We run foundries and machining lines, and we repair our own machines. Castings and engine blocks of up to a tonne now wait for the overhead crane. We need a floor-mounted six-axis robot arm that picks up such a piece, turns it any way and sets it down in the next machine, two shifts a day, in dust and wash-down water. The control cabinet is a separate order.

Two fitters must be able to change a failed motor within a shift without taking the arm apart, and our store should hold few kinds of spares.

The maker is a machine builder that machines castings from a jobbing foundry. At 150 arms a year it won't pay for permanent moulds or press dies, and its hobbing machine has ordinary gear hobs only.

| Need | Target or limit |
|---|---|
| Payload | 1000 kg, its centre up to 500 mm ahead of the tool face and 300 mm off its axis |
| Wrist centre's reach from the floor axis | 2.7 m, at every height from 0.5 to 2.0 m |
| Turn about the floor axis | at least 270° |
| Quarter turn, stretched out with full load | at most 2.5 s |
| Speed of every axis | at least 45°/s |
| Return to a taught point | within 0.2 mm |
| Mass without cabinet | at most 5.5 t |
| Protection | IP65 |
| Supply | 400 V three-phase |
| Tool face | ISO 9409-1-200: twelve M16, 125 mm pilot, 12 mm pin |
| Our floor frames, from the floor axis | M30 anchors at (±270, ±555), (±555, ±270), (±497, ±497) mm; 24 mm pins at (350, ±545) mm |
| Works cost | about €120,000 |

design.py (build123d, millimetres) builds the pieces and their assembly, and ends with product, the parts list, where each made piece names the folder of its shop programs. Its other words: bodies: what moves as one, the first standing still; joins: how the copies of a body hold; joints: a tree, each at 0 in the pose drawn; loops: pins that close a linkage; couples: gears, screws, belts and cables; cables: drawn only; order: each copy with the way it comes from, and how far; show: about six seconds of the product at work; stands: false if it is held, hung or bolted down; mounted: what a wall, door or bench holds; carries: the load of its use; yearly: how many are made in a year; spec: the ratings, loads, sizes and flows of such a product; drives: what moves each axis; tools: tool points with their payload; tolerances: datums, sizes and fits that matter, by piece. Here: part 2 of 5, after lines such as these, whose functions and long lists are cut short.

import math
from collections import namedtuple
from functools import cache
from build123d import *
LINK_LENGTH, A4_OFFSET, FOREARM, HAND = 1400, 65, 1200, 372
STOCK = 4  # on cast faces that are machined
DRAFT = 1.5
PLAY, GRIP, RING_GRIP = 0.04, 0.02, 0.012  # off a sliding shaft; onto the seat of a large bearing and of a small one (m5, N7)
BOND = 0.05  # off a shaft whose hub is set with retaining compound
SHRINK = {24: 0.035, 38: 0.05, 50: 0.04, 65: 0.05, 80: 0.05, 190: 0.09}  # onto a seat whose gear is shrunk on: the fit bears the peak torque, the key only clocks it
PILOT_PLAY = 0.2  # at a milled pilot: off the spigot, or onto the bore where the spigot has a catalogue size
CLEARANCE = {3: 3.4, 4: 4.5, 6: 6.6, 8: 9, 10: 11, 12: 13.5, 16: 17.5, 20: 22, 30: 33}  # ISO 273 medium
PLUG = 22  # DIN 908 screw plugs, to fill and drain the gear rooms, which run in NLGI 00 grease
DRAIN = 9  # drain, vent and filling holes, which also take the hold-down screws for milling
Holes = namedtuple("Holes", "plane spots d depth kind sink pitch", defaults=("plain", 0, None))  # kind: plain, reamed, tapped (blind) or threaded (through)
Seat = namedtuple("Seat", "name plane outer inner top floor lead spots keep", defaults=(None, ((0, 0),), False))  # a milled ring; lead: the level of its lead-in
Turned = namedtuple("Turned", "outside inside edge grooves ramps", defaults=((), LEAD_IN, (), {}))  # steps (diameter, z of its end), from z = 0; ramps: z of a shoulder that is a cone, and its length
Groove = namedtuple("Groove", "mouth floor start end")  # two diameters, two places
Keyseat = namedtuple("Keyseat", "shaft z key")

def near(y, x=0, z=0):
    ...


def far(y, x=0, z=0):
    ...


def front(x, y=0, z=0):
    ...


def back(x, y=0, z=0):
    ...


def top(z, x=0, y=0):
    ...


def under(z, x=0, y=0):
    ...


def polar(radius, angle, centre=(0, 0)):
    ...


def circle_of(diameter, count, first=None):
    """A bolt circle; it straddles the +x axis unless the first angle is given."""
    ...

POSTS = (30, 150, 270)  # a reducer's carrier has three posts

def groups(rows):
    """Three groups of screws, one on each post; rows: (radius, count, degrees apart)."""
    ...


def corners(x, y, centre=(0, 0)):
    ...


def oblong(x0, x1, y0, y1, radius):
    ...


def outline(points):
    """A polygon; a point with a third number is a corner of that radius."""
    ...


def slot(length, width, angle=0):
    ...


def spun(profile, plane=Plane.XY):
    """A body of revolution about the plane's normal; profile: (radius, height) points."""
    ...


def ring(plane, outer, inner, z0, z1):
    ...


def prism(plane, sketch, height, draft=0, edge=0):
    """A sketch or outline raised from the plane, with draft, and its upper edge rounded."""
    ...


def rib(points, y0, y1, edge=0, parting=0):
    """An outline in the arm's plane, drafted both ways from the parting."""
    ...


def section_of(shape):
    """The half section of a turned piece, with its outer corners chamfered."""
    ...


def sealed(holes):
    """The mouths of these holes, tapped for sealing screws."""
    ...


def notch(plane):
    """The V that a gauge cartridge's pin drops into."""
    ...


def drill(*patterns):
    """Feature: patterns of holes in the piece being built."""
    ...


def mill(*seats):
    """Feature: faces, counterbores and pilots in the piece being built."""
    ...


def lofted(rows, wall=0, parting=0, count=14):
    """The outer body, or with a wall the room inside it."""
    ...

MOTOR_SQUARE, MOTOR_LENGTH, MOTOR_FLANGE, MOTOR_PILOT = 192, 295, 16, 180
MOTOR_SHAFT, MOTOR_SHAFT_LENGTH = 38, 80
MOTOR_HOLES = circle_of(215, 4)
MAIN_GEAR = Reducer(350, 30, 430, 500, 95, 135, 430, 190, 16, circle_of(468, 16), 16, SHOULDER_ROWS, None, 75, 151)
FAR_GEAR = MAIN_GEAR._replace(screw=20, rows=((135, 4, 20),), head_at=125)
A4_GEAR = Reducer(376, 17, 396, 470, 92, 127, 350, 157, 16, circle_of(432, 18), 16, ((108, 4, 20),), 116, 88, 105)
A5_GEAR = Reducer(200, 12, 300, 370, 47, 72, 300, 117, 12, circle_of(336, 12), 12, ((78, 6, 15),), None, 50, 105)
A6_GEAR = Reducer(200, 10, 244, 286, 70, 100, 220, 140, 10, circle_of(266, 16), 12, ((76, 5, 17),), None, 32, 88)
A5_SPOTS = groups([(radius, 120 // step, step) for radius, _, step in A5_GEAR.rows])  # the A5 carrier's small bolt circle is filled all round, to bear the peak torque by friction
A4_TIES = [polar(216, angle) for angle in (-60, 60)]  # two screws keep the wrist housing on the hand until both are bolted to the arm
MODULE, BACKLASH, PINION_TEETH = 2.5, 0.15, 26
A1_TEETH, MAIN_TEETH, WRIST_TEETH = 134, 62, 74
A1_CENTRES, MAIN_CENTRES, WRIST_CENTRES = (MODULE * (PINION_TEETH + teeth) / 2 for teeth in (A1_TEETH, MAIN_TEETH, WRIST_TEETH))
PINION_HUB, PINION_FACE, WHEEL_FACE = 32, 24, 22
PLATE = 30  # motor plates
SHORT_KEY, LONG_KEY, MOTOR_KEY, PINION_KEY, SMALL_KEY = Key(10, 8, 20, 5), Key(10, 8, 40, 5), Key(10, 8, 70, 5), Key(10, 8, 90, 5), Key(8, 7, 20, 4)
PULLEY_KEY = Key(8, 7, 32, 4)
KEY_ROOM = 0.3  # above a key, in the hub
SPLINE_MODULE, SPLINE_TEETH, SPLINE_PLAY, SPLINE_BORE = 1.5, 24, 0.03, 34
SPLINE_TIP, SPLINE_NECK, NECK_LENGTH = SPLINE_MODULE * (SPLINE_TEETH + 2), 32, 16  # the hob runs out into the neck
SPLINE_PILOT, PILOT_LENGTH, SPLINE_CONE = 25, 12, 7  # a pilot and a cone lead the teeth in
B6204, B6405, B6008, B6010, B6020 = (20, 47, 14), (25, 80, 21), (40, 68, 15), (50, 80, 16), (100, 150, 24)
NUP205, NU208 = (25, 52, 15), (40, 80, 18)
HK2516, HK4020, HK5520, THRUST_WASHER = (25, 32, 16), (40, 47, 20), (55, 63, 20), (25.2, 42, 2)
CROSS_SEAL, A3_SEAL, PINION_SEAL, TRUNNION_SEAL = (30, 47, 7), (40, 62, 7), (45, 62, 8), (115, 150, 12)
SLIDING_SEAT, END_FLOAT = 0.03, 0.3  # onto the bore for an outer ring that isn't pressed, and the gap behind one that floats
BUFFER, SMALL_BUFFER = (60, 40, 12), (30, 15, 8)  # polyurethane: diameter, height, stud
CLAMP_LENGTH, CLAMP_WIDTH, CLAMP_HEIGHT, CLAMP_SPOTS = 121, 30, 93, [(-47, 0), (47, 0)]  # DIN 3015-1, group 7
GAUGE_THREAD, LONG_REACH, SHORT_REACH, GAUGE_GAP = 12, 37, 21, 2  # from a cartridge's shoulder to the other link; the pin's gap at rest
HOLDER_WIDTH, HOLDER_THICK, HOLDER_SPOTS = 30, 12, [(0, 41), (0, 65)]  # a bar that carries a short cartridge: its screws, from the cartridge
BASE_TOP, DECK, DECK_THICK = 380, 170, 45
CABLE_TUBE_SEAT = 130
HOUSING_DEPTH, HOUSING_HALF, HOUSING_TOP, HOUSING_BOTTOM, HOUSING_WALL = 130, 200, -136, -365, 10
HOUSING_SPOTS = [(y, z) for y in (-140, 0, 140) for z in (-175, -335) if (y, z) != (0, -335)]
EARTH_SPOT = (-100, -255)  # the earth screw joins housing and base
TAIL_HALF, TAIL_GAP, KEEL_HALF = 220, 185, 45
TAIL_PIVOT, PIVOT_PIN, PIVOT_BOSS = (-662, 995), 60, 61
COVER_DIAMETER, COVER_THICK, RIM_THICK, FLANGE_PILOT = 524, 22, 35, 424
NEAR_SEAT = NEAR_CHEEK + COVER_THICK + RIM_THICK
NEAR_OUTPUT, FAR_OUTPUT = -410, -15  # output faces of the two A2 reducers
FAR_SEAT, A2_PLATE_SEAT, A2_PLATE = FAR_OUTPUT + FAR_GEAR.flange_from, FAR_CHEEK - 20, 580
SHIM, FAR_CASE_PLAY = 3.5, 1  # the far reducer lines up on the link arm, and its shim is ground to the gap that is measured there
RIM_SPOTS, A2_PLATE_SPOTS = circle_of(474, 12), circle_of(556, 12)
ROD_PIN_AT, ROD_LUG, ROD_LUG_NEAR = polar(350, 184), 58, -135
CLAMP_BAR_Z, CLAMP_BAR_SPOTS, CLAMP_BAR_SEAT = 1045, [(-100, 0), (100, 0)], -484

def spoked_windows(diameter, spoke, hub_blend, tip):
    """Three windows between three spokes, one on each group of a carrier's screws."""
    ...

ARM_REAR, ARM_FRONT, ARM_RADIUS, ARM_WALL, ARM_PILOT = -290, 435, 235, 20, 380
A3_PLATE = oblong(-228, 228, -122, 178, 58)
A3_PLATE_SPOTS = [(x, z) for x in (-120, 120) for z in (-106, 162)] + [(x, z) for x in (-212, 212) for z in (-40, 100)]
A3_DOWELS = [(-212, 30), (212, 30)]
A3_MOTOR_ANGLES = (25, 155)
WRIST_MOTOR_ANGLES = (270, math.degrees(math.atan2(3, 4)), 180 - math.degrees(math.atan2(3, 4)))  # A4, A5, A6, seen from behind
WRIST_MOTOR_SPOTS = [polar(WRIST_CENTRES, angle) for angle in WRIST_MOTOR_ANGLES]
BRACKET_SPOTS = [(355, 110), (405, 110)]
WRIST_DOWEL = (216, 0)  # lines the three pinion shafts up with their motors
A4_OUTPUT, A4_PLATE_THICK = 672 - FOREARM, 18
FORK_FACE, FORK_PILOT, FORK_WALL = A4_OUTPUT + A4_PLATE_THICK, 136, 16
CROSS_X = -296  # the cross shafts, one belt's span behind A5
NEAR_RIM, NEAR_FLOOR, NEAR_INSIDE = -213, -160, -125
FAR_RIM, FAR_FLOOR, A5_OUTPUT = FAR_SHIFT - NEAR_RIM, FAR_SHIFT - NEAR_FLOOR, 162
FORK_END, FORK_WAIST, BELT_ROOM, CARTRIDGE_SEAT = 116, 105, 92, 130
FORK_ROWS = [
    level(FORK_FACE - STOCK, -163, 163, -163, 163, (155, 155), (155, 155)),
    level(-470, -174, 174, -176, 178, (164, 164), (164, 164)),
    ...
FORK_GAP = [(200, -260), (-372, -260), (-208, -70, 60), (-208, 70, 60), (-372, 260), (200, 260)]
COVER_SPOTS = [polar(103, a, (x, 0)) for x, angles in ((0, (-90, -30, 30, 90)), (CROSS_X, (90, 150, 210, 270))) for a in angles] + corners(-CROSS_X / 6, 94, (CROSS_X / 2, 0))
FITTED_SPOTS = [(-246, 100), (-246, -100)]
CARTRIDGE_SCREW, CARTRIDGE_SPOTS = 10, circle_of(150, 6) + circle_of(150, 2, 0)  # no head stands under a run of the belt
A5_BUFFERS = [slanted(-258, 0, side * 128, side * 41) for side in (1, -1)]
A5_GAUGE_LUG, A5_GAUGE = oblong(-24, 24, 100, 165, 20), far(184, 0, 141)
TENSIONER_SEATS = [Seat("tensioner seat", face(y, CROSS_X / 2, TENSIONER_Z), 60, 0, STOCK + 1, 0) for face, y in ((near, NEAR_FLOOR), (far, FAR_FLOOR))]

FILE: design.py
FORK_DRAIN = Holes(under(-191, -410), [(0, 0)], DRAIN, 28)  # to the bevel room: A4 turns it up to fill

FORK_NEAR_SEATS = [
    Seat("cartridge seats", near(NEAR_FLOOR), 176, 110, STOCK + 1, 0, None, [(0, 0), (CROSS_X, 0)]),
    Seat("cartridge bores", near(NEAR_FLOOR), CARTRIDGE_SEAT, 110, 0, -41, 0, [(0, 0), (CROSS_X, 0)]),
    TENSIONER_SEATS[0],
]
FORK_FAR_SEATS = [
    Seat("cartridge seats", far(FAR_FLOOR), 176, 110, STOCK + 1, 0, None, [(0, 0), (-CROSS_X, 0)]),
    Seat("cartridge bores", far(FAR_FLOOR), CARTRIDGE_SEAT, 110, 0, -41, 0, [(0, 0), (-CROSS_X, 0)]),
    TENSIONER_SEATS[1],
]
A5_PAD = Seat("carrier pad", near(A5_OUTPUT), 216, 0, 10, 0)
FORK_REAR_SEATS = [
    Seat("A4 face", back(FORK_FACE), 345, FORK_PILOT - 20, STOCK + 1, 0),
    Seat("A4 pilot", back(FORK_FACE), FORK_PILOT, FORK_PILOT - 20, 0, -43, 0),
]
FORK_HOLES = [
    Holes(back(FORK_FACE), groups(A4_GEAR.rows), A4_GEAR.screw, 30, "tapped"),
    Holes(far(FAR_FLOOR), A5_SPOTS, CLEARANCE[A5_GEAR.screw], 32),
    Holes(A5_GAUGE, [(0, 0)], GAUGE_THREAD, 23, "threaded"),
    Holes(near(NEAR_RIM), COVER_SPOTS, 8, 18, "tapped"),
    Holes(far(FAR_RIM), [(-x, z) for x, z in COVER_SPOTS], 8, 18, "tapped"),
    Holes(near(NEAR_RIM), FITTED_SPOTS, 10, 20, "tapped"),
    Holes(far(FAR_RIM), [(-x, z) for x, z in FITTED_SPOTS], 10, 20, "tapped"),
    *(Holes(face, CARTRIDGE_SPOTS, CARTRIDGE_SCREW, 19, "tapped") for face in (near(NEAR_FLOOR), near(NEAR_FLOOR, CROSS_X), far(FAR_FLOOR, CROSS_X))),
    *(Holes(face, [(0, 0)], SMALL_BUFFER[2], 12, "tapped") for face in A5_BUFFERS),
    *(Holes(seat.plane, [(0, 0)], 8, 14, "tapped") for seat in TENSIONER_SEATS),
    sealed(FORK_DRAIN),
]


def dog_bone(end, waist):
    """Two round ends, on A5 and on the cross shafts, and a hollow waist between them."""
    half = -CROSS_X / 2
    radius = (half**2 + waist**2 - end**2) / (2 * (end - waist))
    x, z = polar(end, 180 - math.degrees(math.atan2(waist + radius, half)))
    with BuildSketch() as sketch:
        with BuildLine():
            ThreePointArc((x, -z), (end, 0), (x, z))
            ThreePointArc((x, z), (-half, waist), (CROSS_X - x, z))
            ThreePointArc((CROSS_X - x, z), (CROSS_X - end, 0), (CROSS_X - x, -z))
            ThreePointArc((CROSS_X - x, -z), (-half, -waist), (x, -z))
        make_face()
    return sketch.sketch


@cache
def fork_outside():
    with BuildPart() as part:
        add(lofted(FORK_ROWS, count=10))
        add(rib(dog_bone(FORK_END + 6, FORK_WAIST + 6), NEAR_RIM - STOCK, FAR_RIM + STOCK))
        add(rib(A5_GAUGE_LUG, -5, A5_GAUGE.origin.Y))
        room = dog_bone(BELT_ROOM, BELT_ROOM - 11)
        add([prism(near(NEAR_FLOOR - STOCK), room, 70, -DRAFT), prism(near(-FAR_FLOOR - STOCK), room, 70, -DRAFT).mirror(Plane.XZ)], mode=Mode.SUBTRACT)
    return part.part


@cache
def fork_core():
    """The gap between the arms, the bevel room and the cored seats."""
    with BuildPart() as room:
        add(lofted(FORK_ROWS, FORK_WALL + 4, count=10))
        add(prism(near(FAR_FLOOR - 40), [(FORK_FACE + 42, -200), (-345, -200), (-226, -62, 50), (-226, 62, 50), (-345, 200), (FORK_FACE + 42, 200)], FAR_FLOOR - NEAR_FLOOR - 80), mode=Mode.INTERSECT)
    with BuildPart() as part:
        add(prism(near(A5_OUTPUT + 4), FORK_GAP, A5_OUTPUT + 4 - NEAR_INSIDE))
        add(ring(near(A5_OUTPUT), 208, 0, -10, STOCK), mode=Mode.SUBTRACT)
        add(room.part)
        add([ring(near(0, x), CARTRIDGE_SEAT - 2 * STOCK, 0, -FAR_FLOOR - STOCK, STOCK - NEAR_FLOOR) for x in (0, CROSS_X)])
        add(ring(back(FORK_FACE), FORK_PILOT - 2 * STOCK, 0, -60, STOCK))
    return part.part


@cache
def make_wrist_fork():
    with BuildPart() as part:
        add(fork_outside())
        add(fork_core(), mode=Mode.SUBTRACT)
        add([prism(face, oblong(-450, 450, -150, 150, 0), 20) for face in (near(NEAR_RIM), far(FAR_RIM))], mode=Mode.SUBTRACT)
        mill(*FORK_NEAR_SEATS, *FORK_FAR_SEATS, A5_PAD, *FORK_REAR_SEATS)
        drill(FORK_DRAIN, *FORK_HOLES)
    return part.part


# ---- Swing housing: the origin on A5, x toward the flange ----
DRUM_RADIUS, DRUM_NEAR, DRUM_FAR = 202, -115, 148
DRUM = [(0, -DRUM_FAR), (DRUM_RADIUS - 4, -DRUM_FAR, 3), (DRUM_RADIUS, 0), (DRUM_RADIUS - 3, -DRUM_NEAR - 18, 30), (165, -DRUM_NEAR), (0, -DRUM_NEAR)]
A6_OUTPUT = 335
NOSE_FACE, NOSE_RADIUS = A6_OUTPUT - A6_GEAR.flange_to, A6_GEAR.flange / 2
NOSE = [(0, 60), (90, 60), (NOSE_RADIUS, 178, 120), (NOSE_RADIUS, NOSE_FACE + STOCK), (0, NOSE_FACE + STOCK)]
A5_SEAT, BEVEL_BACK = A5_OUTPUT - A5_GEAR.flange_to, 62
DRUM_PLUGS = [polar(140, angle) for angle in (87, 165, 273)]
TRUNNION_DEPTH = TRUNNION_SEAL[2] + 1 + B6020[2]
SWING_NEAR_SEATS = [Seat("trunnion bearing seat", near(DRUM_NEAR), B6020[1], 124, 1, -TRUNNION_DEPTH, 0)]
SWING_FAR_SEATS = [
    Seat("reducer seat", far(A5_SEAT), A5_GEAR.flange + 2, A5_GEAR.rear - 20, DRUM_FAR - A5_SEAT + 1, 0),
    Seat("reducer pilot", far(A5_SEAT), A5_GEAR.rear + PILOT_PLAY, A5_GEAR.rear - 20, 0, -37, 0),
]
SWING_NOSE_SEATS = [
    Seat("nose face", front(NOSE_FACE), A6_GEAR.flange + 10, A6_GEAR.rear - 20, STOCK + 1, 0),
    Seat("nose pilot", front(NOSE_FACE), A6_GEAR.rear + PILOT_PLAY, A6_GEAR.rear - 20, 0, -43, 0),
    Seat("bevel bearing seat", front(BEVEL_BACK + NUP205[2]), NUP205[1], 34, 6, -NUP205[2], 5),
]
SWING_HOLES = [
    Holes(far(A5_SEAT), A5_GEAR.case_spots, A5_GEAR.case_screw, 24, "tapped"),
    Holes(front(NOSE_FACE), A6_GEAR.case_spots, A6_GEAR.case_screw, 24, "tapped"),
    Holes(near(DRUM_NEAR), DRUM_PLUGS, PLUG, 26, "threaded"),
]


@cache
def swing_outside():
    with BuildPart() as part:
        add(spun(DRUM, near(0)))
        add(spun(NOSE, front(0)))
    return part.part


@cache
def swing_core():
    """The grease room and the cored seats."""
    pilot, well, ledge = A5_GEAR.rear / 2 - STOCK, A5_GEAR.flange / 2 - STOCK, DRUM_NEAR + TRUNNION_DEPTH - STOCK
    with BuildPart() as part:
        add(spun([(0, DRUM_NEAR), (B6020[1] / 2 - STOCK, DRUM_NEAR), (B6020[1] / 2 - STOCK, ledge), (66, ledge), (66, -69), (88, -69), (96, -97), (182, -97, 25), (184, A5_SEAT - 36, 15),
                  (pilot, A5_SEAT - 36), (pilot, A5_SEAT + STOCK), (well, A5_SEAT + STOCK), (well, DRUM_FAR), (0, DRUM_FAR)], far(0)))
        add(spun([(0, BEVEL_BACK - 5), (36, BEVEL_BACK - 5, 4), (42, 150), (60, 210), (0, 210)], front(0)), mode=Mode.SUBTRACT)
        add(spun([(0, 40), (22, 40), (22, BEVEL_BACK + 20), (29, BEVEL_BACK + 20), (29, 160), (45, 192), (A6_GEAR.rear / 2 - STOCK, 192), (A6_GEAR.rear / 2 - STOCK, NOSE_FACE + STOCK), (0, NOSE_FACE + STOCK)], front(0)))
    return part.part


@cache
def make_swing_housing():
    with BuildPart() as part:
        add(swing_outside())
        add(swing_core(), mode=Mode.SUBTRACT)
        mill(*SWING_NEAR_SEATS, *SWING_FAR_SEATS, *SWING_NOSE_SEATS)
        drill(*SWING_HOLES)
    return part.part


# ---- Wrist housing: z from the arm's front face toward the hand ----
WRIST_LENGTH = A4_OUTPUT + FOREARM - A4_GEAR.flange_to - ARM_FRONT
WRIST_WALL, WRIST_BACK = -48, -95  # the wall that carries the three input shafts
WRIST_RAW = [(0, WRIST_BACK), (184, WRIST_BACK, 5), (186, -21), (ARM_PILOT / 2 + 3, -21), (ARM_PILOT / 2 + STOCK, -STOCK), (ARM_RADIUS + 1, -STOCK), (ARM_RADIUS - 2, WRIST_LENGTH + STOCK), (0, WRIST_LENGTH + STOCK)]
SHAFT_SPOTS = [(-x, y) for x, y in WRIST_MOTOR_SPOTS]
PINION_SEAT, PINION_BORE, PINION_FLANGE, PINION_SPOTS = WRIST_BACK + 2, 90, 116, circle_of(104, 4)  # for the three pinion housings
WRIST_FRONT_SEATS = [
    Seat("reducer face", top(WRIST_LENGTH), 2 * ARM_RADIUS + 10, A4_GEAR.rear - 20, STOCK + 1, 0),
    Seat("reducer pilot", top(WRIST_LENGTH), A4_GEAR.rear + PILOT_PLAY, A4_GEAR.rear - 20, 0, -32, 0),
    Seat("A6 shaft bearing seat", top(WRIST_WALL), B6204[1], 28, 1, -B6204[2], 0),
]
WRIST_REAR_SEATS = [
    Seat("arm face and pilot", under(0), 2 * ARM_RADIUS + 10, ARM_PILOT - PILOT_PLAY, 22, 0, 21, keep="pilot"),
    Seat("pinion housing seats", under(PINION_SEAT), PINION_FLANGE + 2, 72, 3, 0, None, WRIST_MOTOR_SPOTS),
    Seat("pinion housing bores", under(PINION_SEAT), PINION_BORE, 72, 0, PINION_SEAT - WRIST_WALL - 7, 0, WRIST_MOTOR_SPOTS),
]
WRIST_DRAINS = [
    Holes(top(WRIST_WALL), circle_of(290, 3, 90), DRAIN, WRIST_WALL - WRIST_BACK + 2),
    *(Holes(Plane((*polar(ARM_RADIUS, angle), 50), (0, 0, 1), (*polar(1, angle), 0)), [(0, 0)], DRAIN, 68) for angle in (40, -80)),  # to fill and to drain
]
WRIST_HOLES = [
    Holes(top(WRIST_LENGTH), A4_GEAR.case_spots, CLEARANCE[16], WRIST_LENGTH + 2),
    Holes(under(0, *WRIST_DOWEL), [(0, 0)], 12, 22, "reamed"),
    Holes(top(WRIST_LENGTH), A4_TIES, 10, 20, "tapped"),
    *(Holes(Plane(under(PINION_SEAT).location * Pos(*spot) * Rot(0, 0, angle)), PINION_SPOTS, 6, 14, "tapped") for spot, angle in zip(WRIST_MOTOR_SPOTS, WRIST_MOTOR_ANGLES)),
    *map(sealed, WRIST_DRAINS),
]


@cache
def wrist_core():
    with BuildPart() as part:
        add(spun([(0, WRIST_WALL), (A4_GEAR.rear / 2 - STOCK, WRIST_WALL, 8), (A4_GEAR.rear / 2 - STOCK, WRIST_LENGTH + STOCK), (0, WRIST_LENGTH + STOCK)]))
        add([ring(top(0, *spot), PINION_BORE - 2 * STOCK, 0, WRIST_BACK, 0) for spot in SHAFT_SPOTS])
        add(ring(top(0), B6204[1] - 2 * STOCK, 0, WRIST_WALL - 22, 0))
    return part.part


@cache
def make_wrist_housing():
    with BuildPart() as part:
        add(spun(WRIST_RAW))
        add(wrist_core(), mode=Mode.SUBTRACT)
        mill(*WRIST_FRONT_SEATS, *WRIST_REAR_SEATS)
        drill(*WRIST_DRAINS, *WRIST_HOLES)
    return part.part


# ---- A2 flange, which ties the near carrier to the cheek, and its three-spoke cover: z out of the cheek ----
FLANGE_CARRIER, FLANGE_WEB = NEAR_SEAT - NEAR_OUTPUT, 40
FLANGE_RAW = [(0, -15), (92, -15, 5), (96, FLANGE_CARRIER - STOCK), (170, FLANGE_CARRIER - STOCK), (171, -37), (FLANGE_PILOT / 2 + 3, -37), (FLANGE_PILOT / 2 + STOCK, -STOCK),
              (261, -STOCK), (259, RIM_THICK + STOCK), (182, RIM_THICK + STOCK), (180, FLANGE_CARRIER + FLANGE_WEB + STOCK), (0, FLANGE_CARRIER + FLANGE_WEB + STOCK)]
SPOKE_SPOTS = [polar(242, post + 180) for post in POSTS]
SPOKE_WINDOW, SPOKE, SPOKE_SLOPE = 426, 68, 20
FLANGE_OUTER_SEATS = [
    Seat("cover face", top(RIM_THICK), COVER_DIAMETER + 6, 350, STOCK + 1, 0),
    Seat("screw face", top(FLANGE_CARRIER + FLANGE_WEB), 370, 200, RIM_THICK - FLANGE_CARRIER - FLANGE_WEB, 0, keep=True),
    Seat("rim counterbores", top(RIM_THICK - 17), 26, 0, 17, 0, None, RIM_SPOTS),
]
FLANGE_INNER_SEATS = [
    Seat("end face", under(FLANGE_CARRIER - 10), FLANGE_PILOT + 20, 330, STOCK + 1, 0),
    Seat("cheek face and pilot", under(0), COVER_DIAMETER + 6, FLANGE_PILOT - PILOT_PLAY, 10 - FLANGE_CARRIER, 0, 10 - FLANGE_CARRIER, keep="pilot"),
    Seat("carrier seat", under(FLANGE_CARRIER), MAIN_GEAR.nose + PILOT_PLAY, 180, 10, 0, 10),
]
FLANGE_DRAINS = Holes(top(FLANGE_CARRIER + FLANGE_WEB + STOCK), [polar(60, post + 180) for post in POSTS], DRAIN, FLANGE_WEB)
FLANGE_PLUG = Holes(FLANGE_DRAINS.plane, [(0, 0)], PLUG, FLANGE_WEB, "threaded")  # over the A2 shaft's draw screw
FLANGE_HOLES = [
    Holes(top(FLANGE_CARRIER + FLANGE_WEB), groups(MAIN_GEAR.rows), CLEARANCE[16], FLANGE_WEB + 2),
    Holes(top(RIM_THICK - 17), RIM_SPOTS, CLEARANCE[16], 20),
    Holes(top(RIM_THICK), SPOKE_SPOTS, 6, 18, "tapped"),
    sealed(FLANGE_DRAINS),
    FLANGE_PLUG,
]
SPOKE_HOLES = Holes(top(COVER_THICK), SPOKE_SPOTS, CLEARANCE[6], COVER_THICK + 2, sink=13.44)


@cache
def make_a2_flange():
    with BuildPart() as part:
        add(spun(FLANGE_RAW))
        mill(*FLANGE_OUTER_SEATS, *FLANGE_INNER_SEATS)
        drill(FLANGE_DRAINS, *FLANGE_HOLES)
    return part.part


@cache
def spoke_cover_casting():
    with BuildPart() as part:
        add(spun([(0, 0), (COVER_DIAMETER / 2, 0), (COVER_DIAMETER / 2 - 0.5, COVER_THICK), (0, COVER_THICK)]))
        add([prism(top(-1), face, COVER_THICK + 2, -SPOKE_SLOPE) for face in spoked_windows(SPOKE_WINDOW, SPOKE, 95, 8).faces()], mode=Mode.SUBTRACT)
        fillet([edge for wire in part.faces().sort_by(Axis.Z)[-1].inner_wires() for edge in wire.edges()], 5)
    return part.part


@cache
def make_spoke_cover():
    with BuildPart() as part:
        add(spoke_cover_casting())
        drill(SPOKE_HOLES)
    return part.part


def shim_outline():
    with BuildSketch() as sketch:
        Circle(FAR_GEAR.nose / 2 - 1)
        Circle(104, mode=Mode.SUBTRACT)
        with Locations(*groups(FAR_GEAR.rows)):
            Circle(CLEARANCE[FAR_GEAR.screw] / 2, mode=Mode.SUBTRACT)
    return sketch.sketch


@cache
def make_a2_shim():
    with BuildPart() as part:
        extrude(shim_outline(), SHIM)
    return part.part


# ---- Motor plates, each for two motors: z = 0 is the motors' face ----
MotorPlate = namedtuple("MotorPlate", "rim motors screws plugs seats dowels", defaults=((), ()))
A1_COVER, A1_COVER_SEAT, A1_SEAL = 664, DECK + 280, (CABLE_TUBE_SEAT, 160, 12)
A1_MOTOR_ANGLES = A2_MOTOR_ANGLES = (0, 180)
A1_PLATE = MotorPlate(A1_COVER - PILOT_PLAY, [polar(A1_CENTRES, a) for a in A1_MOTOR_ANGLES], circle_of(634, 8), circle_of(400, 2),
                      [Seat("cable way", top(0), CABLE_TUBE_SEAT + 6, 120, 0, -PLATE - 0.5), Seat("seal seat", top(0), A1_SEAL[1], 130, 0, -A1_SEAL[2], 0)])
A2_MOTOR_PLATE = MotorPlate(A2_PLATE - PILOT_PLAY, [polar(MAIN_CENTRES, a) for a in A2_MOTOR_ANGLES], A2_PLATE_SPOTS, circle_of(360, 2))
A3_MOTOR_PLATE = MotorPlate(A3_PLATE, [polar(MAIN_CENTRES, a) for a in A3_MOTOR_ANGLES], A3_PLATE_SPOTS, [(-60, -68), (60, -68)], dowels=A3_DOWELS)


def plate_outline(plate):
    if isinstance(plate.rim, list):
        return outline(plate.rim)
    with BuildSketch() as sketch:
        Circle(plate.rim / 2)
    return sketch.sketch


def plate_seats(plate):
    return [Seat("motor pilots", top(0), MOTOR_PILOT + PILOT_PLAY, MOTOR_PILOT - 20, 0, -PLATE - 0.5, 0, plate.motors), *plate.seats]


def motor_spots(motors):
    return [(x + u, y + v) for x, y in motors for u, v in MOTOR_HOLES]


def plate_holes(plate):
    through = PLATE + 5
    return [Holes(top(0), plate.screws, CLEARANCE[12], through), Holes(top(0), motor_spots(plate.motors), 12, through, "threaded"),
            Holes(top(0), plate.plugs, PLUG, through + 2, "threaded"), *([Holes(top(0), plate.dowels, 12, through, "reamed")] if plate.dowels else [])]


def motor_plate(plate):
    with BuildPart() as part:
        extrude(plate_outline(plate), -PLATE)
        mill(*plate_seats(plate))
        drill(*plate_holes(plate))
    return part.part


make_a1_gear_cover = cache(lambda: motor_plate(A1_PLATE))
make_a2_motor_plate = cache(lambda: motor_plate(A2_MOTOR_PLATE))
make_a3_motor_plate = cache(lambda: motor_plate(A3_MOTOR_PLATE))

# ---- Belt cover: z = 0 lies on the fork's rim ----
BELT_COVER_THICK, BELT_COVER_EDGE, COVER_GRIP = 15, 3, 6
BELT_COVER_SEATS = [Seat("M8 counterbores", top(COVER_GRIP), 15, 0, BELT_COVER_THICK - COVER_GRIP, 0, None, COVER_SPOTS), Seat("M10 counterbores", top(COVER_GRIP - 1), 18, 0, BELT_COVER_THICK - COVER_GRIP + 1, 0, None, FITTED_SPOTS)]
BELT_COVER_HOLES = [Holes(top(COVER_GRIP), COVER_SPOTS, CLEARANCE[8], COVER_GRIP + 1), Holes(top(COVER_GRIP), FITTED_SPOTS, CLEARANCE[10], COVER_GRIP + 1)]


@cache
def make_belt_cover():
    with BuildPart() as part:
        extrude(dog_bone(FORK_END, FORK_WAIST), BELT_COVER_THICK)
        fillet(part.faces().sort_by(Axis.Z)[-1].edges(), BELT_COVER_EDGE)
        mill(*BELT_COVER_SEATS)
        drill(*BELT_COVER_HOLES)
    return part.part


# ---- Connector housing (z out of the base's pad) and the two resolver boxes on it (z up) ----
HOUSING_MIDDLE, HOUSING_HEIGHT = (HOUSING_TOP + HOUSING_BOTTOM) / 2, HOUSING_TOP - HOUSING_BOTTOM
HOUSING_OUTLINE = oblong(-HOUSING_HALF, HOUSING_HALF, HOUSING_BOTTOM, HOUSING_TOP, 14)
HOUSING_RIM_SPOTS = corners(HOUSING_HALF - 12, HOUSING_HEIGHT / 2 - 12, (0, HOUSING_MIDDLE))
BOX_LENGTH, BOX_WIDTH, BOX_HEIGHT, BOX_WALL, BOX_Y, LID_THICK = 296, 172, 128, 6, 110, 4
BOX_OUTLINE = oblong(-BOX_LENGTH, 0, -BOX_WIDTH / 2, BOX_WIDTH / 2, 10)
BOX_SPOTS, BOX_WAY = corners(36, 50, (-68, 0)), (-68, 0)  # the screws into the housing, and the cables' way
GROMMET, GROMMET_SPOTS, SIGNAL_LEAD = 40, circle_of(26, 6, 0), 8
GASKET_THICK, GASKET_STOP = 6, (6.4, 10, 4)  # a spacer on each screw stops the cover when the foam is squeezed by a third
HOUSING_POST, BOX_POST = 28, 22
LID_SPOTS = corners(BOX_LENGTH / 2 - 9, BOX_WIDTH / 2 - 9, (-BOX_LENGTH / 2, 0))
BOARD_SIZE, BOARD_X, BOARD_POST, BOARD_THICK = (130, 110), -205, 18, 1.6
BOARD_SPOTS = corners(BOARD_SIZE[0] / 2 - 5, BOARD_SIZE[1] / 2 - 5)
BOX_SEATS = [Pos(0, HOUSING_TOP, 0) * Rot(-DRAFT, 0, 0) * Plane((side * BOX_Y, 0, 0), (0, 0, -1), (0, 1, 0)).location for side in (1, -1)]
HOUSING_HOLES = [
    Holes(top(HOUSING_WALL), [*HOUSING_SPOTS, EARTH_SPOT], CLEARANCE[8], HOUSING_WALL + 2),
    Holes(top(HOUSING_DEPTH), HOUSING_RIM_SPOTS, 6, 16, "tapped"),
    *(holes for seat in BOX_SEATS for holes in (Holes(Plane(seat), BOX_SPOTS, 6, HOUSING_WALL + 3, "threaded"), Holes(Plane(seat), [BOX_WAY], GROMMET, HOUSING_WALL + 3))),
]
BOX_HOLES = [
    Holes(top(BOX_WALL), BOX_SPOTS, CLEARANCE[6], BOX_WALL + 2),
    Holes(top(BOX_WALL), [BOX_WAY], GROMMET, BOX_WALL + 2),
    Holes(top(BOX_HEIGHT), LID_SPOTS, 6, 16, "tapped"),
    Holes(top(BOARD_POST, BOARD_X), BOARD_SPOTS, 3, 8, "tapped"),
]
ENTRY_WINDOW, ENTRY_Z, ENTRY_SPREAD = oblong(-70, 70, -340, -205, 20), -272, 1.3  # the leads fan out to their holes in the entry seal
SOCKET_PLATE_THICK, SOCKET_PLACES, SOCKET_Z = 6, [62 * (k - 2.5) for k in range(6)], -245
SOCKET_WINDOW, SOCKET_SCREWS, SOCKET_FLANGE, SOCKET_INSERT = (35, 112), corners(16, 65), 4, 24  # bulkhead housing of size 24B
SOCKET_SPOTS = [(x + u, SOCKET_Z + v) for x in SOCKET_PLACES for u, v in SOCKET_SCREWS]
SOCKET_PLATE_HOLES = Holes(top(SOCKET_PLATE_THICK), SOCKET_SPOTS, 4, SOCKET_PLATE_THICK + 2, "threaded")

def tray_room(rim, wall, posts, post):
    """The inside of a box, with a screw post in each corner."""
    (x0, y0, _), _, (x1, y1, _), _ = rim
    with BuildSketch() as room:
        add(outline(oblong(x0 + wall, x1 - wall, y0 + wall, y1 - wall, 0)))
        with Locations(*posts):
            Rectangle(post, post, mode=Mode.SUBTRACT)
        fillet(room.vertices(), 5)
    return room.sketch


def tray(rim, height, wall, posts, post):
    """A cast box that widens toward its open side."""
    with BuildPart() as part:
        add(prism(top(0), rim, height, -DRAFT))
        add(prism(top(wall), tray_room(rim, wall, posts, post), height, -DRAFT), mode=Mode.SUBTRACT)
    return part.part


@cache
def housing_casting():
    with BuildPart() as part:
        add(tray(HOUSING_OUTLINE, HOUSING_DEPTH, HOUSING_WALL, HOUSING_RIM_SPOTS, HOUSING_POST))
        add(prism(top(-1), ENTRY_WINDOW, HOUSING_WALL + 2, -DRAFT), mode=Mode.SUBTRACT)
    return part.part


@cache
def make_connector_housing():
    with BuildPart() as part:
        add(housing_casting())
        drill(*HOUSING_HOLES)
    return part.part


@cache
def box_casting():
    with BuildPart() as part:
        add(tray(BOX_OUTLINE, BOX_HEIGHT, BOX_WALL, LID_SPOTS, BOX_POST))
        add([spun([(0, 2), (7, 2), (6, BOARD_POST), (0, BOARD_POST)], top(0, BOARD_X + x, y)) for x, y in BOARD_SPOTS])
    return part.part


@cache
def make_resolver_box():
    with BuildPart() as part:
        add(box_casting())
        drill(*BOX_HOLES)
    return part.part


def box_lid_outline():
    with BuildSketch() as sketch:
        add(outline(oblong(-BOX_LENGTH - 3, 3, -BOX_WIDTH / 2 - 3, BOX_WIDTH / 2 + 3, 13)))
        with Locations(*LID_SPOTS):
            Circle(CLEARANCE[6] / 2, mode=Mode.SUBTRACT)
    return sketch.sketch


@cache
def make_box_lid():
    with BuildPart() as part:
        extrude(box_lid_outline(), LID_THICK)
    return part.part


def socket_plate_outline():
    with BuildSketch() as sketch:
        add(outline(oblong(-HOUSING_HALF - 3, HOUSING_HALF + 3, HOUSING_BOTTOM - 3, HOUSING_TOP + 2, 17)))
        with Locations(*HOUSING_RIM_SPOTS):
            Circle(CLEARANCE[6] / 2, mode=Mode.SUBTRACT)
        with Locations(*[(x, SOCKET_Z) for x in SOCKET_PLACES]):
            RectangleRounded(*SOCKET_WINDOW, 4, mode=Mode.SUBTRACT)
    return sketch.sketch


@cache
def make_socket_plate():
    with BuildPart() as part:
        extrude(socket_plate_outline(), SOCKET_PLATE_THICK)
        drill(SOCKET_PLATE_HOLES)
    return part.part


def gasket_outline(cover, rim, wall, posts, post):
    with BuildSketch() as sketch:
        add(Face(cover.face().outer_wire()))
        add(tray_room(rim, wall, posts, post), mode=Mode.SUBTRACT)
        with Locations(*posts):
            Circle(GASKET_STOP[1] / 2 + 0.2, mode=Mode.SUBTRACT)
    return sketch.sketch


def lid_gasket_outline():
    return gasket_outline(box_lid_outline(), BOX_OUTLINE, BOX_WALL, LID_SPOTS, BOX_POST)


def plate_gasket_outline():
    return gasket_outline(socket_plate_outline(), HOUSING_OUTLINE, HOUSING_WALL, HOUSING_RIM_SPOTS, HOUSING_POST)


make_lid_gasket = cache(lambda: prism(top(0), lid_gasket_outline(), GASKET_THICK))
make_plate_gasket = cache(lambda: prism(top(0), plate_gasket_outline(), GASKET_THICK))


@cache
def make_resolver_board():
    """Excites and reads up to five resolvers and their winding sensors."""
    with BuildPart() as part:
        with BuildSketch():
            Rectangle(*BOARD_SIZE)
            with Locations(*BOARD_SPOTS):
                Circle(1.6, mode=Mode.SUBTRACT)
        extrude(amount=BOARD_THICK)
    return part.part


# ---- Hose and gauge holders ----
HOLDER = oblong(-HOLDER_WIDTH / 2, HOLDER_WIDTH / 2, -15, HOLDER_SPOTS[1][1] + 10, 4)
HOLDER_HOLES = [Holes(top(HOLDER_THICK), HOLDER_SPOTS, CLEARANCE[6], HOLDER_THICK + 1), Holes(top(HOLDER_THICK), [(0, 0)], GAUGE_THREAD, HOLDER_THICK + 4, "threaded")]
BAR_LENGTH, BAR_WIDTH, BAR_THICK = 256, 56, 10
BAR_HOLES = Holes(top(BAR_THICK), CLAMP_SPOTS, 6, BAR_THICK + 4, "threaded")
BRACKET_THICK, BRACKET_RADIUS, BRACKET_WIDTH, BRACKET_LEG, BRACKET_REACH = 8, 10, 110, 85, 150
BRACKET_X, BRACKET_Z = 380, 62  # the middle of the shelf's underside, on the arm
BRACKET_CLAMP = Pos(-8, -92, BRACKET_THICK) * Rot(0, 0, -52)
BRACKET_HOLES = [
    Holes(Plane(BRACKET_CLAMP), CLAMP_SPOTS, 6, BRACKET_THICK + 4, "threaded"),
    Holes(near(-BRACKET_THICK), [(x - BRACKET_X, z - BRACKET_Z) for x, z in BRACKET_SPOTS], CLEARANCE[10], BRACKET_THICK + 2),
]


@cache
def make_gauge_holder():
    with BuildPart() as part:
        extrude(outline(HOLDER), HOLDER_THICK)
        drill(*HOLDER_HOLES)
    return part.part


def clamp_bar_outline():
    with BuildSketch() as sketch:
        SlotOverall(BAR_LENGTH, BAR_WIDTH)
        with Locations(*CLAMP_BAR_SPOTS):
            Circle(CLEARANCE[12] / 2, mode=Mode.SUBTRACT)
    return sketch.sketch


@cache
def make_clamp_bar():
    with BuildPart() as part:
        extrude(clamp_bar_outline(), BAR_THICK)
        drill(BAR_HOLES)
    return part.part


@cache
def make_hose_bracket():
    t, r = BRACKET_THICK, BRACKET_RADIUS
    with BuildPart() as part:
        profile = [(-BRACKET_REACH, 0), (0, 0, r + t), (0, BRACKET_LEG), (-t, BRACKET_LEG), (-t, t, r), (-BRACKET_REACH, t)]
        extrude(front(-BRACKET_WIDTH / 2) * outline(profile), BRACKET_WIDTH)
        fillet(part.edges().filter_by(Axis.Z).group_by(Axis.Y)[0] + part.edges().filter_by(Axis.Y).group_by(Axis.Z)[-1], 12)
        drill(*BRACKET_HOLES)
    return part.part


# ---- Gears: a tooth and the keyway lie on +x ----
Gear = namedtuple("Gear", "teeth bore key hub face")
PINION = Gear(PINION_TEETH, MOTOR_SHAFT, SHORT_KEY, PINION_HUB, PINION_FACE)
PINION_HUB_DIAMETER = 55
A1_WHEEL, MAIN_WHEEL, FAR_WHEEL = Gear(A1_TEETH, 190, SHORT_KEY, 0, WHEEL_FACE), Gear(MAIN_TEETH, 38, SHORT_KEY, 0, WHEEL_FACE), Gear(MAIN_TEETH, 65, SHORT_KEY, 0, WHEEL_FACE)
A4_WHEEL, A5_WHEEL, A6_WHEEL = Gear(WRIST_TEETH, 80, SHORT_KEY, 0, WHEEL_FACE), Gear(WRIST_TEETH, 50, SHORT_KEY, 0, WHEEL_FACE), Gear(WRIST_TEETH, 24, SMALL_KEY, 0, WHEEL_FACE)


def half_tooth(teeth, module, radius, backlash):
    """Half the angle of a 20 degree involute tooth at that radius."""
    pressure, pitch = math.radians(20), teeth * module / 2
    flank = math.acos(min(pitch * math.cos(pressure) / radius, 1))
    return math.degrees((math.pi * module - 2 * backlash) / (4 * pitch) + math.tan(pressure) - pressure - math.tan(flank) + flank)


def toothed(teeth, module=MODULE, backlash=BACKLASH, head=1):
    pitch = teeth * module / 2
    tip, root = pitch + head * module, pitch - 1.25 * module
    foot = max(root + 0.1 * module, pitch * math.cos(math.radians(20)))
    edges = []
    for k in range(teeth):
        def at(radius, side, tooth=k):
            return polar(radius, 360 * tooth / teeth + side * half_tooth(teeth, module, radius, backlash))

        edges += [Edge.make_three_point_arc(at(foot, -1), at(pitch, -1), at(tip, -1)), Edge.make_three_point_arc(at(tip, -1), at(tip, 0), at(tip, 1)),
                  Edge.make_three_point_arc(at(tip, 1), at(pitch, 1), at(foot, 1)), Edge.make_three_point_arc(at(foot, 1), polar(root, 360 * (k + 0.5) / teeth), at(foot, -1, k + 1))]
    return Face(Wire(edges))


def spline_hole():
    return toothed(SPLINE_TEETH, SPLINE_MODULE, -SPLINE_PLAY, 1.2)


def spline_socket(z0, z1):
    with BuildSketch(top(z0)) as sketch:
        add(spline_hole())
        Circle(SPLINE_BORE / 2)
    return extrude(sketch.sketch, z1 - z0)


def spline_gaps(z0, z1):
    with BuildSketch(top(z0)) as sketch:
        Circle(SPLINE_TIP / 2 + 1)
        add(toothed(SPLINE_TEETH, SPLINE_MODULE, SPLINE_PLAY, 1.1), mode=Mode.SUBTRACT)
    return extrude(sketch.sketch, z1 - z0)


def keyway_top(bore, key):
    return bore / 2 + key.height - key.sunk + KEY_ROOM


def keyway(bore, key, z0, z1):
    return prism(top(z0), oblong(0, keyway_top(bore, key), -key.width / 2, key.width / 2, 0), z1 - z0)


def gear_blank(gear):
    length = gear.hub + gear.face
    return Turned([*([(PINION_HUB_DIAMETER, gear.hub)] if gear.hub else []), (MODULE * (gear.teeth + 2), length)], [(gear.bore, length)], 0.5)


def spur_gear(gear):
    with BuildPart() as part:
        add(spun(section_of(gear_blank(gear))))
        extrude(top(-1) * toothed(gear.teeth), gear.hub + gear.face + 2, mode=Mode.INTERSECT)
        add(keyway(gear.bore, gear.key, 0, gear.hub + gear.face), mode=Mode.SUBTRACT)
    return part.part


make_pinion = cache(lambda: spur_gear(PINION))
make_a1_wheel = cache(lambda: spur_gear(A1_WHEEL))
make_main_wheel = cache(lambda: spur_gear(MAIN_WHEEL))
make_far_wheel = cache(lambda: spur_gear(FAR_WHEEL))
make_a4_wheel = cache(lambda: spur_gear(A4_WHEEL))
make_a5_wheel = cache(lambda: spur_gear(A5_WHEEL))
make_a6_wheel = cache(lambda: spur_gear(A6_WHEEL))

# ---- Shafts, sleeves and other turned pieces: z from one end, keyseats on +x ----
SLIDING_38, BONDED_38 = MOTOR_SHAFT - PLAY / 2, MOTOR_SHAFT - BOND
SLIDING_25, SEAT_25, SEAT_40 = B6405[0] - PLAY / 2, B6405[0] + RING_GRIP, B6008[0] + RING_GRIP
END_SCREW, DRAW_SCREW = 12, 10


def shrunk(d):
    return d + SHRINK[d]


def neck(z):
    return Groove(SPLINE_TIP, SPLINE_NECK, z, z + NECK_LENGTH)


SPLINE_NOSE, SPLINE_LEAD = (SPLINE_PILOT - PLAY, PILOT_LENGTH), {PILOT_LENGTH: SPLINE_CONE}
SPACER = Turned([(52, PINION_FACE)], [(MOTOR_SHAFT, PINION_FACE)], 0.5)
END_WASHER = Turned([(52, 6)], [(CLEARANCE[END_SCREW], 6)], 0.5)
COUPLING = Turned([(60, 100)], [(MOTOR_SHAFT, 100)])
COUPLING_HOLE = Holes(back(-30, 0, 25), [(0, 0)], 8, 15, "threaded")  # a set screw keeps the drive shaft on its motor; the front end slides
SPLINE_SLEEVE = Turned([(56, 110)], [(SPLINE_BORE, 110)], 1.5)
SLEEVE_HOLE = Holes(back(-28, 0, 8), [(0, 0)], 8, 15, "threaded")  # its set screw stands in the drive shaft's neck
DRIVE_SHAFT, DRIVE_SPLINE = Turned([(BONDED_38, 48), (40, 315), (SPLINE_TIP, 363)], grooves=[neck(315)]), (331, 363)
DRIVE_SHAFT_KEYS = [Keyseat(38, 24, LONG_KEY)]
# A wrist pinion's housing: at the rear a ball bearing between circlips and shoulders, then a lip seal, and behind the pinion a roller bearing, whose outer ring a circlip keeps and whose rollers float
REAR_BEARING_AT, PINION_SEAL_AT, FRONT_BEARING_END, PINION_HOUSING_LENGTH = 6, 134, 164, 170
FRONT_BEARING_AT, PINION_FLANGE_AT = FRONT_BEARING_END - NU208[2], FRONT_BEARING_END - WRIST_WALL + PINION_SEAT
HOUSING_CLIP, SHAFT_CLIP = Groove(B6008[1], 71, REAR_BEARING_AT - 2.65, REAR_BEARING_AT), Groove(B6008[0], 37.5, 72.15, 74)  # DIN 472 and DIN 471
ROLLER_CLIP = Groove(NU208[1], 83.5, FRONT_BEARING_END, FRONT_BEARING_END + 2.65)  # DIN 472
PINION_HOUSING = Turned([(82, PINION_FLANGE_AT - 10), (PINION_FLANGE, PINION_FLANGE_AT), (PINION_BORE - PLAY, PINION_HOUSING_LENGTH)],
                        [(B6008[1] + SLIDING_SEAT, REAR_BEARING_AT + B6008[2]), (55, PINION_SEAL_AT), (PINION_SEAL[1], FRONT_BEARING_AT - 2), (72, FRONT_BEARING_AT), (NU208[1], PINION_HOUSING_LENGTH)], grooves=[HOUSING_CLIP, ROLLER_CLIP])
PINION_HOUSING_HOLES = [Holes(under(PINION_FLANGE_AT - 10), PINION_SPOTS, CLEARANCE[6], 11)]
PINION_SHAFT = Turned([SPLINE_NOSE, (SPLINE_TIP, 66), (SEAT_40, 89), (PINION_SEAL[0], 214), (SEAT_40, 232), (MOTOR_SHAFT - 2 * PLAY, 336)], grooves=[neck(48), SHAFT_CLIP], ramps=SPLINE_LEAD | {66: 2})
PINION_SPLINE, PINION_SHAFT_KEYS = (PILOT_LENGTH, 48), [Keyseat(38, 284, PINION_KEY)]
MAIN_SPLINE = (PILOT_LENGTH, 68)
A2_SHAFT = Turned([SPLINE_NOSE, (SPLINE_TIP, 90), (HK4020[0] - PLAY / 2, 525), (shrunk(38), 547)], grooves=[neck(MAIN_SPLINE[1])], ramps=SPLINE_LEAD | {90: 2})
A2_SHAFT_KEYS, A2_SHAFT_HOLE = [Keyseat(38, 536, SHORT_KEY)], Holes(under(0), [(0, 0)], DRAW_SCREW, 24, "tapped")
A3_SHAFT = Turned([SPLINE_NOSE, (SPLINE_TIP, 90), (A3_SEAL[0] - PLAY, 371), (SEAT_40, 386), (45, 410), (shrunk(38), 432)], grooves=[neck(MAIN_SPLINE[1])], ramps=SPLINE_LEAD | {90: 2})
A3_SHAFT_KEYS = [Keyseat(38, 421, SHORT_KEY)]
TUBE_NEEDLES_AT = (26, 380)
A5_TUBE = Turned([(shrunk(50), 22), (HK5520[0] - PLAY / 2, 72), (56, 350), (B6010[0] + GRIP, 366), (50 - BOND, 396)], [(HK2516[1], TUBE_NEEDLES_AT[0] + HK2516[2]), (30, TUBE_NEEDLES_AT[1]), (HK2516[1], 396)])
A5_TUBE_KEYS = [Keyseat(50, 11, SHORT_KEY), Keyseat(50, 382, SHORT_KEY)]
A6_SHAFT = Turned([(B6204[0] - PLAY / 2, 18), (23, 50), (shrunk(24), 72), (SLIDING_25, 472), (shrunk(24), 502)])
A6_SHAFT_KEYS = [Keyseat(24, 61, SMALL_KEY), Keyseat(24, 488, SMALL_KEY)]
CROSS_SHAFT = Turned([(shrunk(24), 30), (SEAT_25, 45), (CROSS_SEAL[0], 117), (SEAT_25, 138), (SLIDING_25, 175)])  # ends 1 inside its pulley
CROSS_SHAFT_KEYS = [Keyseat(24, 15, SMALL_KEY), Keyseat(25, 156, PULLEY_KEY)]
A5_SHAFT, A5_SPLINE = Turned([SPLINE_NOSE, (SPLINE_TIP, 54), (CROSS_SEAL[0], 88), (SEAT_25, 109), (SLIDING_25, 146)], ramps=SPLINE_LEAD), (PILOT_LENGTH, 54)
A5_SHAFT_KEYS = [Keyseat(25, 127, PULLEY_KEY)]
# A cartridge's roller bearing runs in the gears' grease and takes the mitre's thrust; its sealed ball bearing floats, behind a lip seal that keeps the grease off the belt
CARTRIDGE_SEAL_AT, RING_SEAL_AT = 77, 18
CARTRIDGE = Turned([(B6020[0] + GRIP, 40), (TRUNNION_SEAL[0], 63), (CARTRIDGE_SEAT - PILOT_PLAY, 98), (168, 108)], [(NUP205[1], 15), (44, CARTRIDGE_SEAL_AT), (CROSS_SEAL[1], 87 - END_FLOAT), (B6405[1] + SLIDING_SEAT, 108)])
CARTRIDGE_HOLES = [Holes(top(108), CARTRIDGE_SPOTS, CLEARANCE[CARTRIDGE_SCREW], 11)]
CENTRING_RING = Turned([(80 - PLAY, 8), (CARTRIDGE_SEAT - 2 * BOND, 48)], [(43, RING_SEAL_AT), (CROSS_SEAL[1], 27), (B6405[1], 48)])
BEARING_SLEEVE = Turned([(FORK_PILOT - PLAY, 8), (150, 16), (FORK_PILOT - PILOT_PLAY, 50), (100, 146)], [(60, 130), (B6010[1], 146)])
CABLE_TUBE = Turned([(CABLE_TUBE_SEAT - PILOT_PLAY, DECK_THICK), (140, 320), (CABLE_TUBE_SEAT, 375)], [(116, 375)])
SEAL_RING = Turned([(A4_GEAR.nose, A4_PLATE_THICK)], [(151, 8), (FORK_PILOT, A4_PLATE_THICK)])
SEAL_RING_SPOTS = circle_of(356, 30)
SEAL_RING_HOLES = [Holes(top(A4_PLATE_THICK), SEAL_RING_SPOTS, CLEARANCE[8], A4_PLATE_THICK + 1), Holes(top(A4_PLATE_THICK), groups(A4_GEAR.rows), CLEARANCE[16], A4_PLATE_THICK + 1),
                   notch(front(A4_GEAR.nose / 2, 0, A4_PLATE_THICK / 2))]
FLANGE_LIP = 6
TOOL_FACE = HAND - A6_OUTPUT + FLANGE_LIP
TOOL_RADIUS, TOOL_NOTCH = 125, 20
END_CAP, END_CAP_AT = (60, 8), TOOL_FACE - 10  # shuts the A6 reducer's grease room in the flange's bore: outside and width, and its outer face
TOOL_FLANGE = Turned([(2 * TOOL_RADIUS, TOOL_FACE)], [(A6_GEAR.nose, FLANGE_LIP), (END_CAP[0], TOOL_FACE - 8), (125, TOOL_FACE)], 1.5)  # pilot, bolt circle and pin hole of ISO 9409-1-200, with twelve M16
TOOL_FLANGE_SEATS = [Seat("counterbores", top(TOOL_FACE - 13), 20, 0, 13, 0, None, groups(A6_GEAR.rows))]
TOOL_FLANGE_HOLES = [
    Holes(top(TOOL_FACE - 13), groups(A6_GEAR.rows), CLEARANCE[12], TOOL_FACE - 12 - FLANGE_LIP),
    Holes(top(TOOL_FACE), circle_of(200, 12), 16, 24, "tapped"),
    Holes(top(TOOL_FACE), [(0, 100)], 12, 18, "reamed"),
    notch(front(TOOL_RADIUS, 0, TOOL_NOTCH)),
]


def length_of(shape):
    return shape.outside[-1][1]


def end_hole(shape):
    return Holes(top(length_of(shape)), [(0, 0)], END_SCREW, 28, "tapped")


def key_body(seat):
    key = seat.key
    return prism(front(seat.shaft / 2 - key.sunk, 0, seat.z), slot(key.length, key.width, 90), key.height)


def turned(shape, keys=(), holes=(), seats=(), spline=None):
    with BuildPart() as part:
        add(spun(section_of(shape)))
        for groove in shape.grooves:
            beyond = math.copysign(1, groove.mouth - groove.floor)
            add(ring(top(0), *sorted((groove.mouth + beyond, groove.floor), reverse=True), groove.start, groove.end), mode=Mode.SUBTRACT)
        if spline:
            add(spline_gaps(*spline), mode=Mode.SUBTRACT)
        for seat in keys:
            add(key_body(seat), mode=Mode.SUBTRACT)
        mill(*seats)
        drill(*holes)
    return part.part


make_end_washer = cache(lambda: turned(END_WASHER))
make_drive_shaft = cache(lambda: turned(DRIVE_SHAFT, DRIVE_SHAFT_KEYS, spline=DRIVE_SPLINE))
make_pinion_housing = cache(lambda: turned(PINION_HOUSING, holes=PINION_HOUSING_HOLES))
make_pinion_shaft = cache(lambda: turned(PINION_SHAFT, PINION_SHAFT_KEYS, [end_hole(PINION_SHAFT)], spline=PINION_SPLINE))
make_a2_shaft = cache(lambda: turned(A2_SHAFT, A2_SHAFT_KEYS, [A2_SHAFT_HOLE], spline=MAIN_SPLINE))
make_a3_shaft = cache(lambda: turned(A3_SHAFT, A3_SHAFT_KEYS, spline=MAIN_SPLINE))
make_a5_tube = cache(lambda: turned(A5_TUBE, A5_TUBE_KEYS))
make_a6_shaft = cache(lambda: turned(A6_SHAFT, A6_SHAFT_KEYS))
make_cross_shaft = cache(lambda: turned(CROSS_SHAFT, CROSS_SHAFT_KEYS))
make_a5_shaft = cache(lambda: turned(A5_SHAFT, A5_SHAFT_KEYS, spline=A5_SPLINE))
make_cartridge = cache(lambda: turned(CARTRIDGE, holes=CARTRIDGE_HOLES))
make_centring_ring = cache(lambda: turned(CENTRING_RING))
make_bearing_sleeve = cache(lambda: turned(BEARING_SLEEVE))
make_cable_tube = cache(lambda: turned(CABLE_TUBE))
make_a4_ring = cache(lambda: turned(SEAL_RING, holes=SEAL_RING_HOLES))
make_tool_flange = cache(lambda: turned(TOOL_FLANGE, holes=TOOL_FLANGE_HOLES, seats=TOOL_FLANGE_SEATS))


def keyed_sleeve(shape, holes=()):
    with BuildPart() as part:
        add(turned(shape, holes=holes))
        add(keyway(MOTOR_SHAFT, LONG_KEY, 0, length_of(shape)), mode=Mode.SUBTRACT)
    return part.part


make_coupling = cache(lambda: keyed_sleeve(COUPLING, [COUPLING_HOLE]))
make_spacer = cache(lambda: keyed_sleeve(SPACER))


@cache
def make_spline_sleeve():
    with BuildPart() as part:
        add(turned(SPLINE_SLEEVE, holes=[SLEEVE_HOLE]))
        extrude(spline_hole(), length_of(SPLINE_SLEEVE), mode=Mode.SUBTRACT)
    return part.part


# ---- Counterbalance: z along the cylinder, x up; bore 100, rod 50 ----
BORE, ROD, CAP_THREAD, ROD_THREAD, FINE_PITCH = 100, 50, 110, 30, 2
BUSH, FOOT_FLATS, EYE_FLATS = (PIVOT_PIN + 0.06, 70, 60), 120, 60  # the bore is E7 as sold, and closes by 0.03 when it is pressed in
FOOT_EYE, FOOT_SHOULDER, FOOT_END, TUBE_START, TUBE_LENGTH, ROD_LENGTH, EYE_NECK = 55, 62, 108, 86, 638, 640, 100
CYLINDER_OUTSIDE, CAP_LENGTH, STUD_LENGTH, RELIEF, PISTON_LENGTH, FOOT_LENGTH = 140, 28, 40, 5, 65, FOOT_EYE + FOOT_SHOULDER
CYLINDER_FOOT = Turned([(CYLINDER_OUTSIDE, FOOT_LENGTH), (CAP_THREAD, FOOT_EYE + FOOT_END)], (), 2, [Groove(CAP_THREAD, 106, FOOT_LENGTH, FOOT_LENGTH + RELIEF)])
FOOT_NUT = (145, 19)  # KM22: locks the foot once its bore lies parallel to the gland's flat
FITTING_PITCH = 1.5  # of the M12 stems of breather and gauge
BREATHER_PORT, VENT_X = back(-CYLINDER_OUTSIDE / 2, 0, FOOT_LENGTH - 12), -45  # vents the room behind the piston
FOOT_HOLES = [Holes(top(FOOT_EYE + FOOT_END), [(VENT_X, 0)], 8, FOOT_END - FOOT_SHOULDER + 14), Holes(BREATHER_PORT, [(0, 0)], 8, CYLINDER_OUTSIDE / 2 + VENT_X), Holes(BREATHER_PORT, [(0, 0)], 12, 14, "tapped", pitch=FITTING_PITCH)]
TUBE_MOUTH, MOUTH_LENGTH, FOOT_THREAD, THREAD_END, GLAND_LENGTH = 111.5, 6, 24, 30, 114  # the tube seal lies in the gland's relief and is squeezed a fifth by the mouth
CYLINDER_TUBE = Turned(
    [(CYLINDER_OUTSIDE, TUBE_LENGTH)],
    [(CAP_THREAD, FOOT_THREAD + RELIEF), (BORE, TUBE_LENGTH - THREAD_END - RELIEF), (CAP_THREAD, TUBE_LENGTH - MOUTH_LENGTH), (TUBE_MOUTH, TUBE_LENGTH)],
    1, [Groove(CAP_THREAD, 112, z, z + RELIEF) for z in (FOOT_THREAD, TUBE_LENGTH - THREAD_END - RELIEF)])
# Rod and piston each have a guide ring and two seals in tandem: toward the oil a PTFE step seal, and behind it a polyurethane U-cup. The rod also has a wiper
ROD_GUIDE, ROD_STEP, ROD_GROOVE, WIPER_GROOVE = Groove(ROD, ROD + 3, 70, 80), Groove(ROD, 60.7, 84, 88.2), Groove(ROD, 60, 93, 101), Groove(ROD, 56, 106, 111)
PISTON_GUIDE, PISTON_GROOVE, PISTON_STEP = Groove(BORE, BORE - 3, 5, 15), Groove(BORE, 85, 19, 29), Groove(BORE, 84.5, 34, 40.3)
TUBE_GROOVE = Groove(CAP_THREAD, 105.8, CAP_LENGTH - RELIEF, CAP_LENGTH)
GLAND = Turned([(CAP_THREAD, CAP_LENGTH), (CYLINDER_OUTSIDE, GLAND_LENGTH)], [(60, 66), (ROD + 0.3, GLAND_LENGTH)], 1, [TUBE_GROOVE, ROD_GUIDE, ROD_STEP, ROD_GROOVE, WIPER_GROOVE])
ROD_END = 46  # the gland's seals slide on over a cone of 14 degrees
PISTON = Turned([(BORE - 0.3, 45), (ROD_END, PISTON_LENGTH), (ROD_THREAD, PISTON_LENGTH + STUD_LENGTH)], (), 1, [Groove(ROD_THREAD, 26, PISTON_LENGTH, PISTON_LENGTH + RELIEF), PISTON_GUIDE, PISTON_GROOVE, PISTON_STEP])
PISTON_HOLES = [Holes(under(0), circle_of(60, 2), 10, 12)]  # a pin spanner here, against the eye's flats, tightens both studs
PISTON_ROD = Turned([(ROD_END, 1), (ROD, ROD_LENGTH)], edge=0.5, ramps={1: 8})
ROD_HOLES = [Holes(face, [(0, 0)], ROD_THREAD, 45, "tapped") for face in (under(0), top(ROD_LENGTH))]
ROD_EYE = Turned([(ROD_THREAD, STUD_LENGTH), (58, 85), (110, STUD_LENGTH + EYE_NECK + 60)], (), 2, [Groove(ROD_THREAD, 26, STUD_LENGTH - RELIEF, STUD_LENGTH)])
PORT_Z, PORT, GLAND_FLAT = 60, 12, 60
MANIFOLD_THICK, MANIFOLD_HEIGHT, MANIFOLD_FOOT, MANIFOLD_HALF = 60, 140, 45, 126
MANIFOLD = [(0, -MANIFOLD_FOOT), (78, -MANIFOLD_HALF), (MANIFOLD_HEIGHT, -MANIFOLD_HALF), (MANIFOLD_HEIGHT, MANIFOLD_HALF), (78, MANIFOLD_HALF), (0, MANIFOLD_FOOT)]
MANIFOLD_SPOTS = corners(20, 20)
ACCUMULATOR_Y, ACCUMULATOR_RISE, ACCUMULATOR_PORT, ACCUMULATOR_LENGTH = 88, 106, 24, 509
YOKE_THICK, YOKE_RIM = 15, 14
# Each port of the manifold has a spot face and a bonded seal: bore, outside, thickness
ACCUMULATOR_SEAL, GAUGE_SEAL, VALVE_SEAL = (24.7, 32, 2), (12.7, 18, 1.5), (22.7, 30, 2)
GAUGE_PORT, FILLING_PORT = far(MANIFOLD_HALF - 2, ACCUMULATOR_RISE), near(2 - MANIFOLD_HALF, ACCUMULATOR_RISE)
ACCUMULATOR_PORTS = [under(1 - MANIFOLD_THICK / 2, ACCUMULATOR_RISE, y) for y in (-ACCUMULATOR_Y, ACCUMULATOR_Y)]
MANIFOLD_SEATS = [*(Seat("spot face", port, 36, 0, 3, 0) for port in (GAUGE_PORT, FILLING_PORT)), *(Seat("spot face", port, 40, 0, 1, 0) for port in ACCUMULATOR_PORTS)]
TUBE_RING, PORT_RING = (106, 3.55), (14, 2)  # O-rings of NBR: bore, cord
PORT_SEAT = Seat("O-ring seat", front(GLAND_FLAT, 0, PORT_Z), 18, 0, 0, -1.5)
GLAND_HOLES = [Holes(front(GLAND_FLAT, 0, PORT_Z), [(0, 0)], PORT, 36), Holes(front(GLAND_FLAT, 0, PORT_Z), MANIFOLD_SPOTS, 10, 23, "tapped")]
MANIFOLD_HOLES = [
    Holes(front(MANIFOLD_HEIGHT), MANIFOLD_SPOTS, CLEARANCE[10], MANIFOLD_HEIGHT + 1),
    Holes(back(0), [(0, 0)], PORT, ACCUMULATOR_RISE),
    *(Holes(port, [(0, 0)], 10, MANIFOLD_HALF - 2) for port in (GAUGE_PORT, FILLING_PORT)),
    *(Holes(port, [(0, 0)], ACCUMULATOR_PORT, 24, "tapped") for port in ACCUMULATOR_PORTS),
    Holes(GAUGE_PORT, [(0, 0)], 12, 16, "tapped", pitch=FITTING_PITCH),
    Holes(FILLING_PORT, [(0, 0)], PLUG, 16, "tapped"),
]
TAIL_PIN = Turned([(75, 10), (PIVOT_PIN - PLAY, 9 + 2 * TAIL_GAP)])
ROD_PIN = Turned([(75, 8), (PIVOT_PIN - PLAY, 9 + EYE_FLATS / 2 - ROD_LUG_NEAR)])
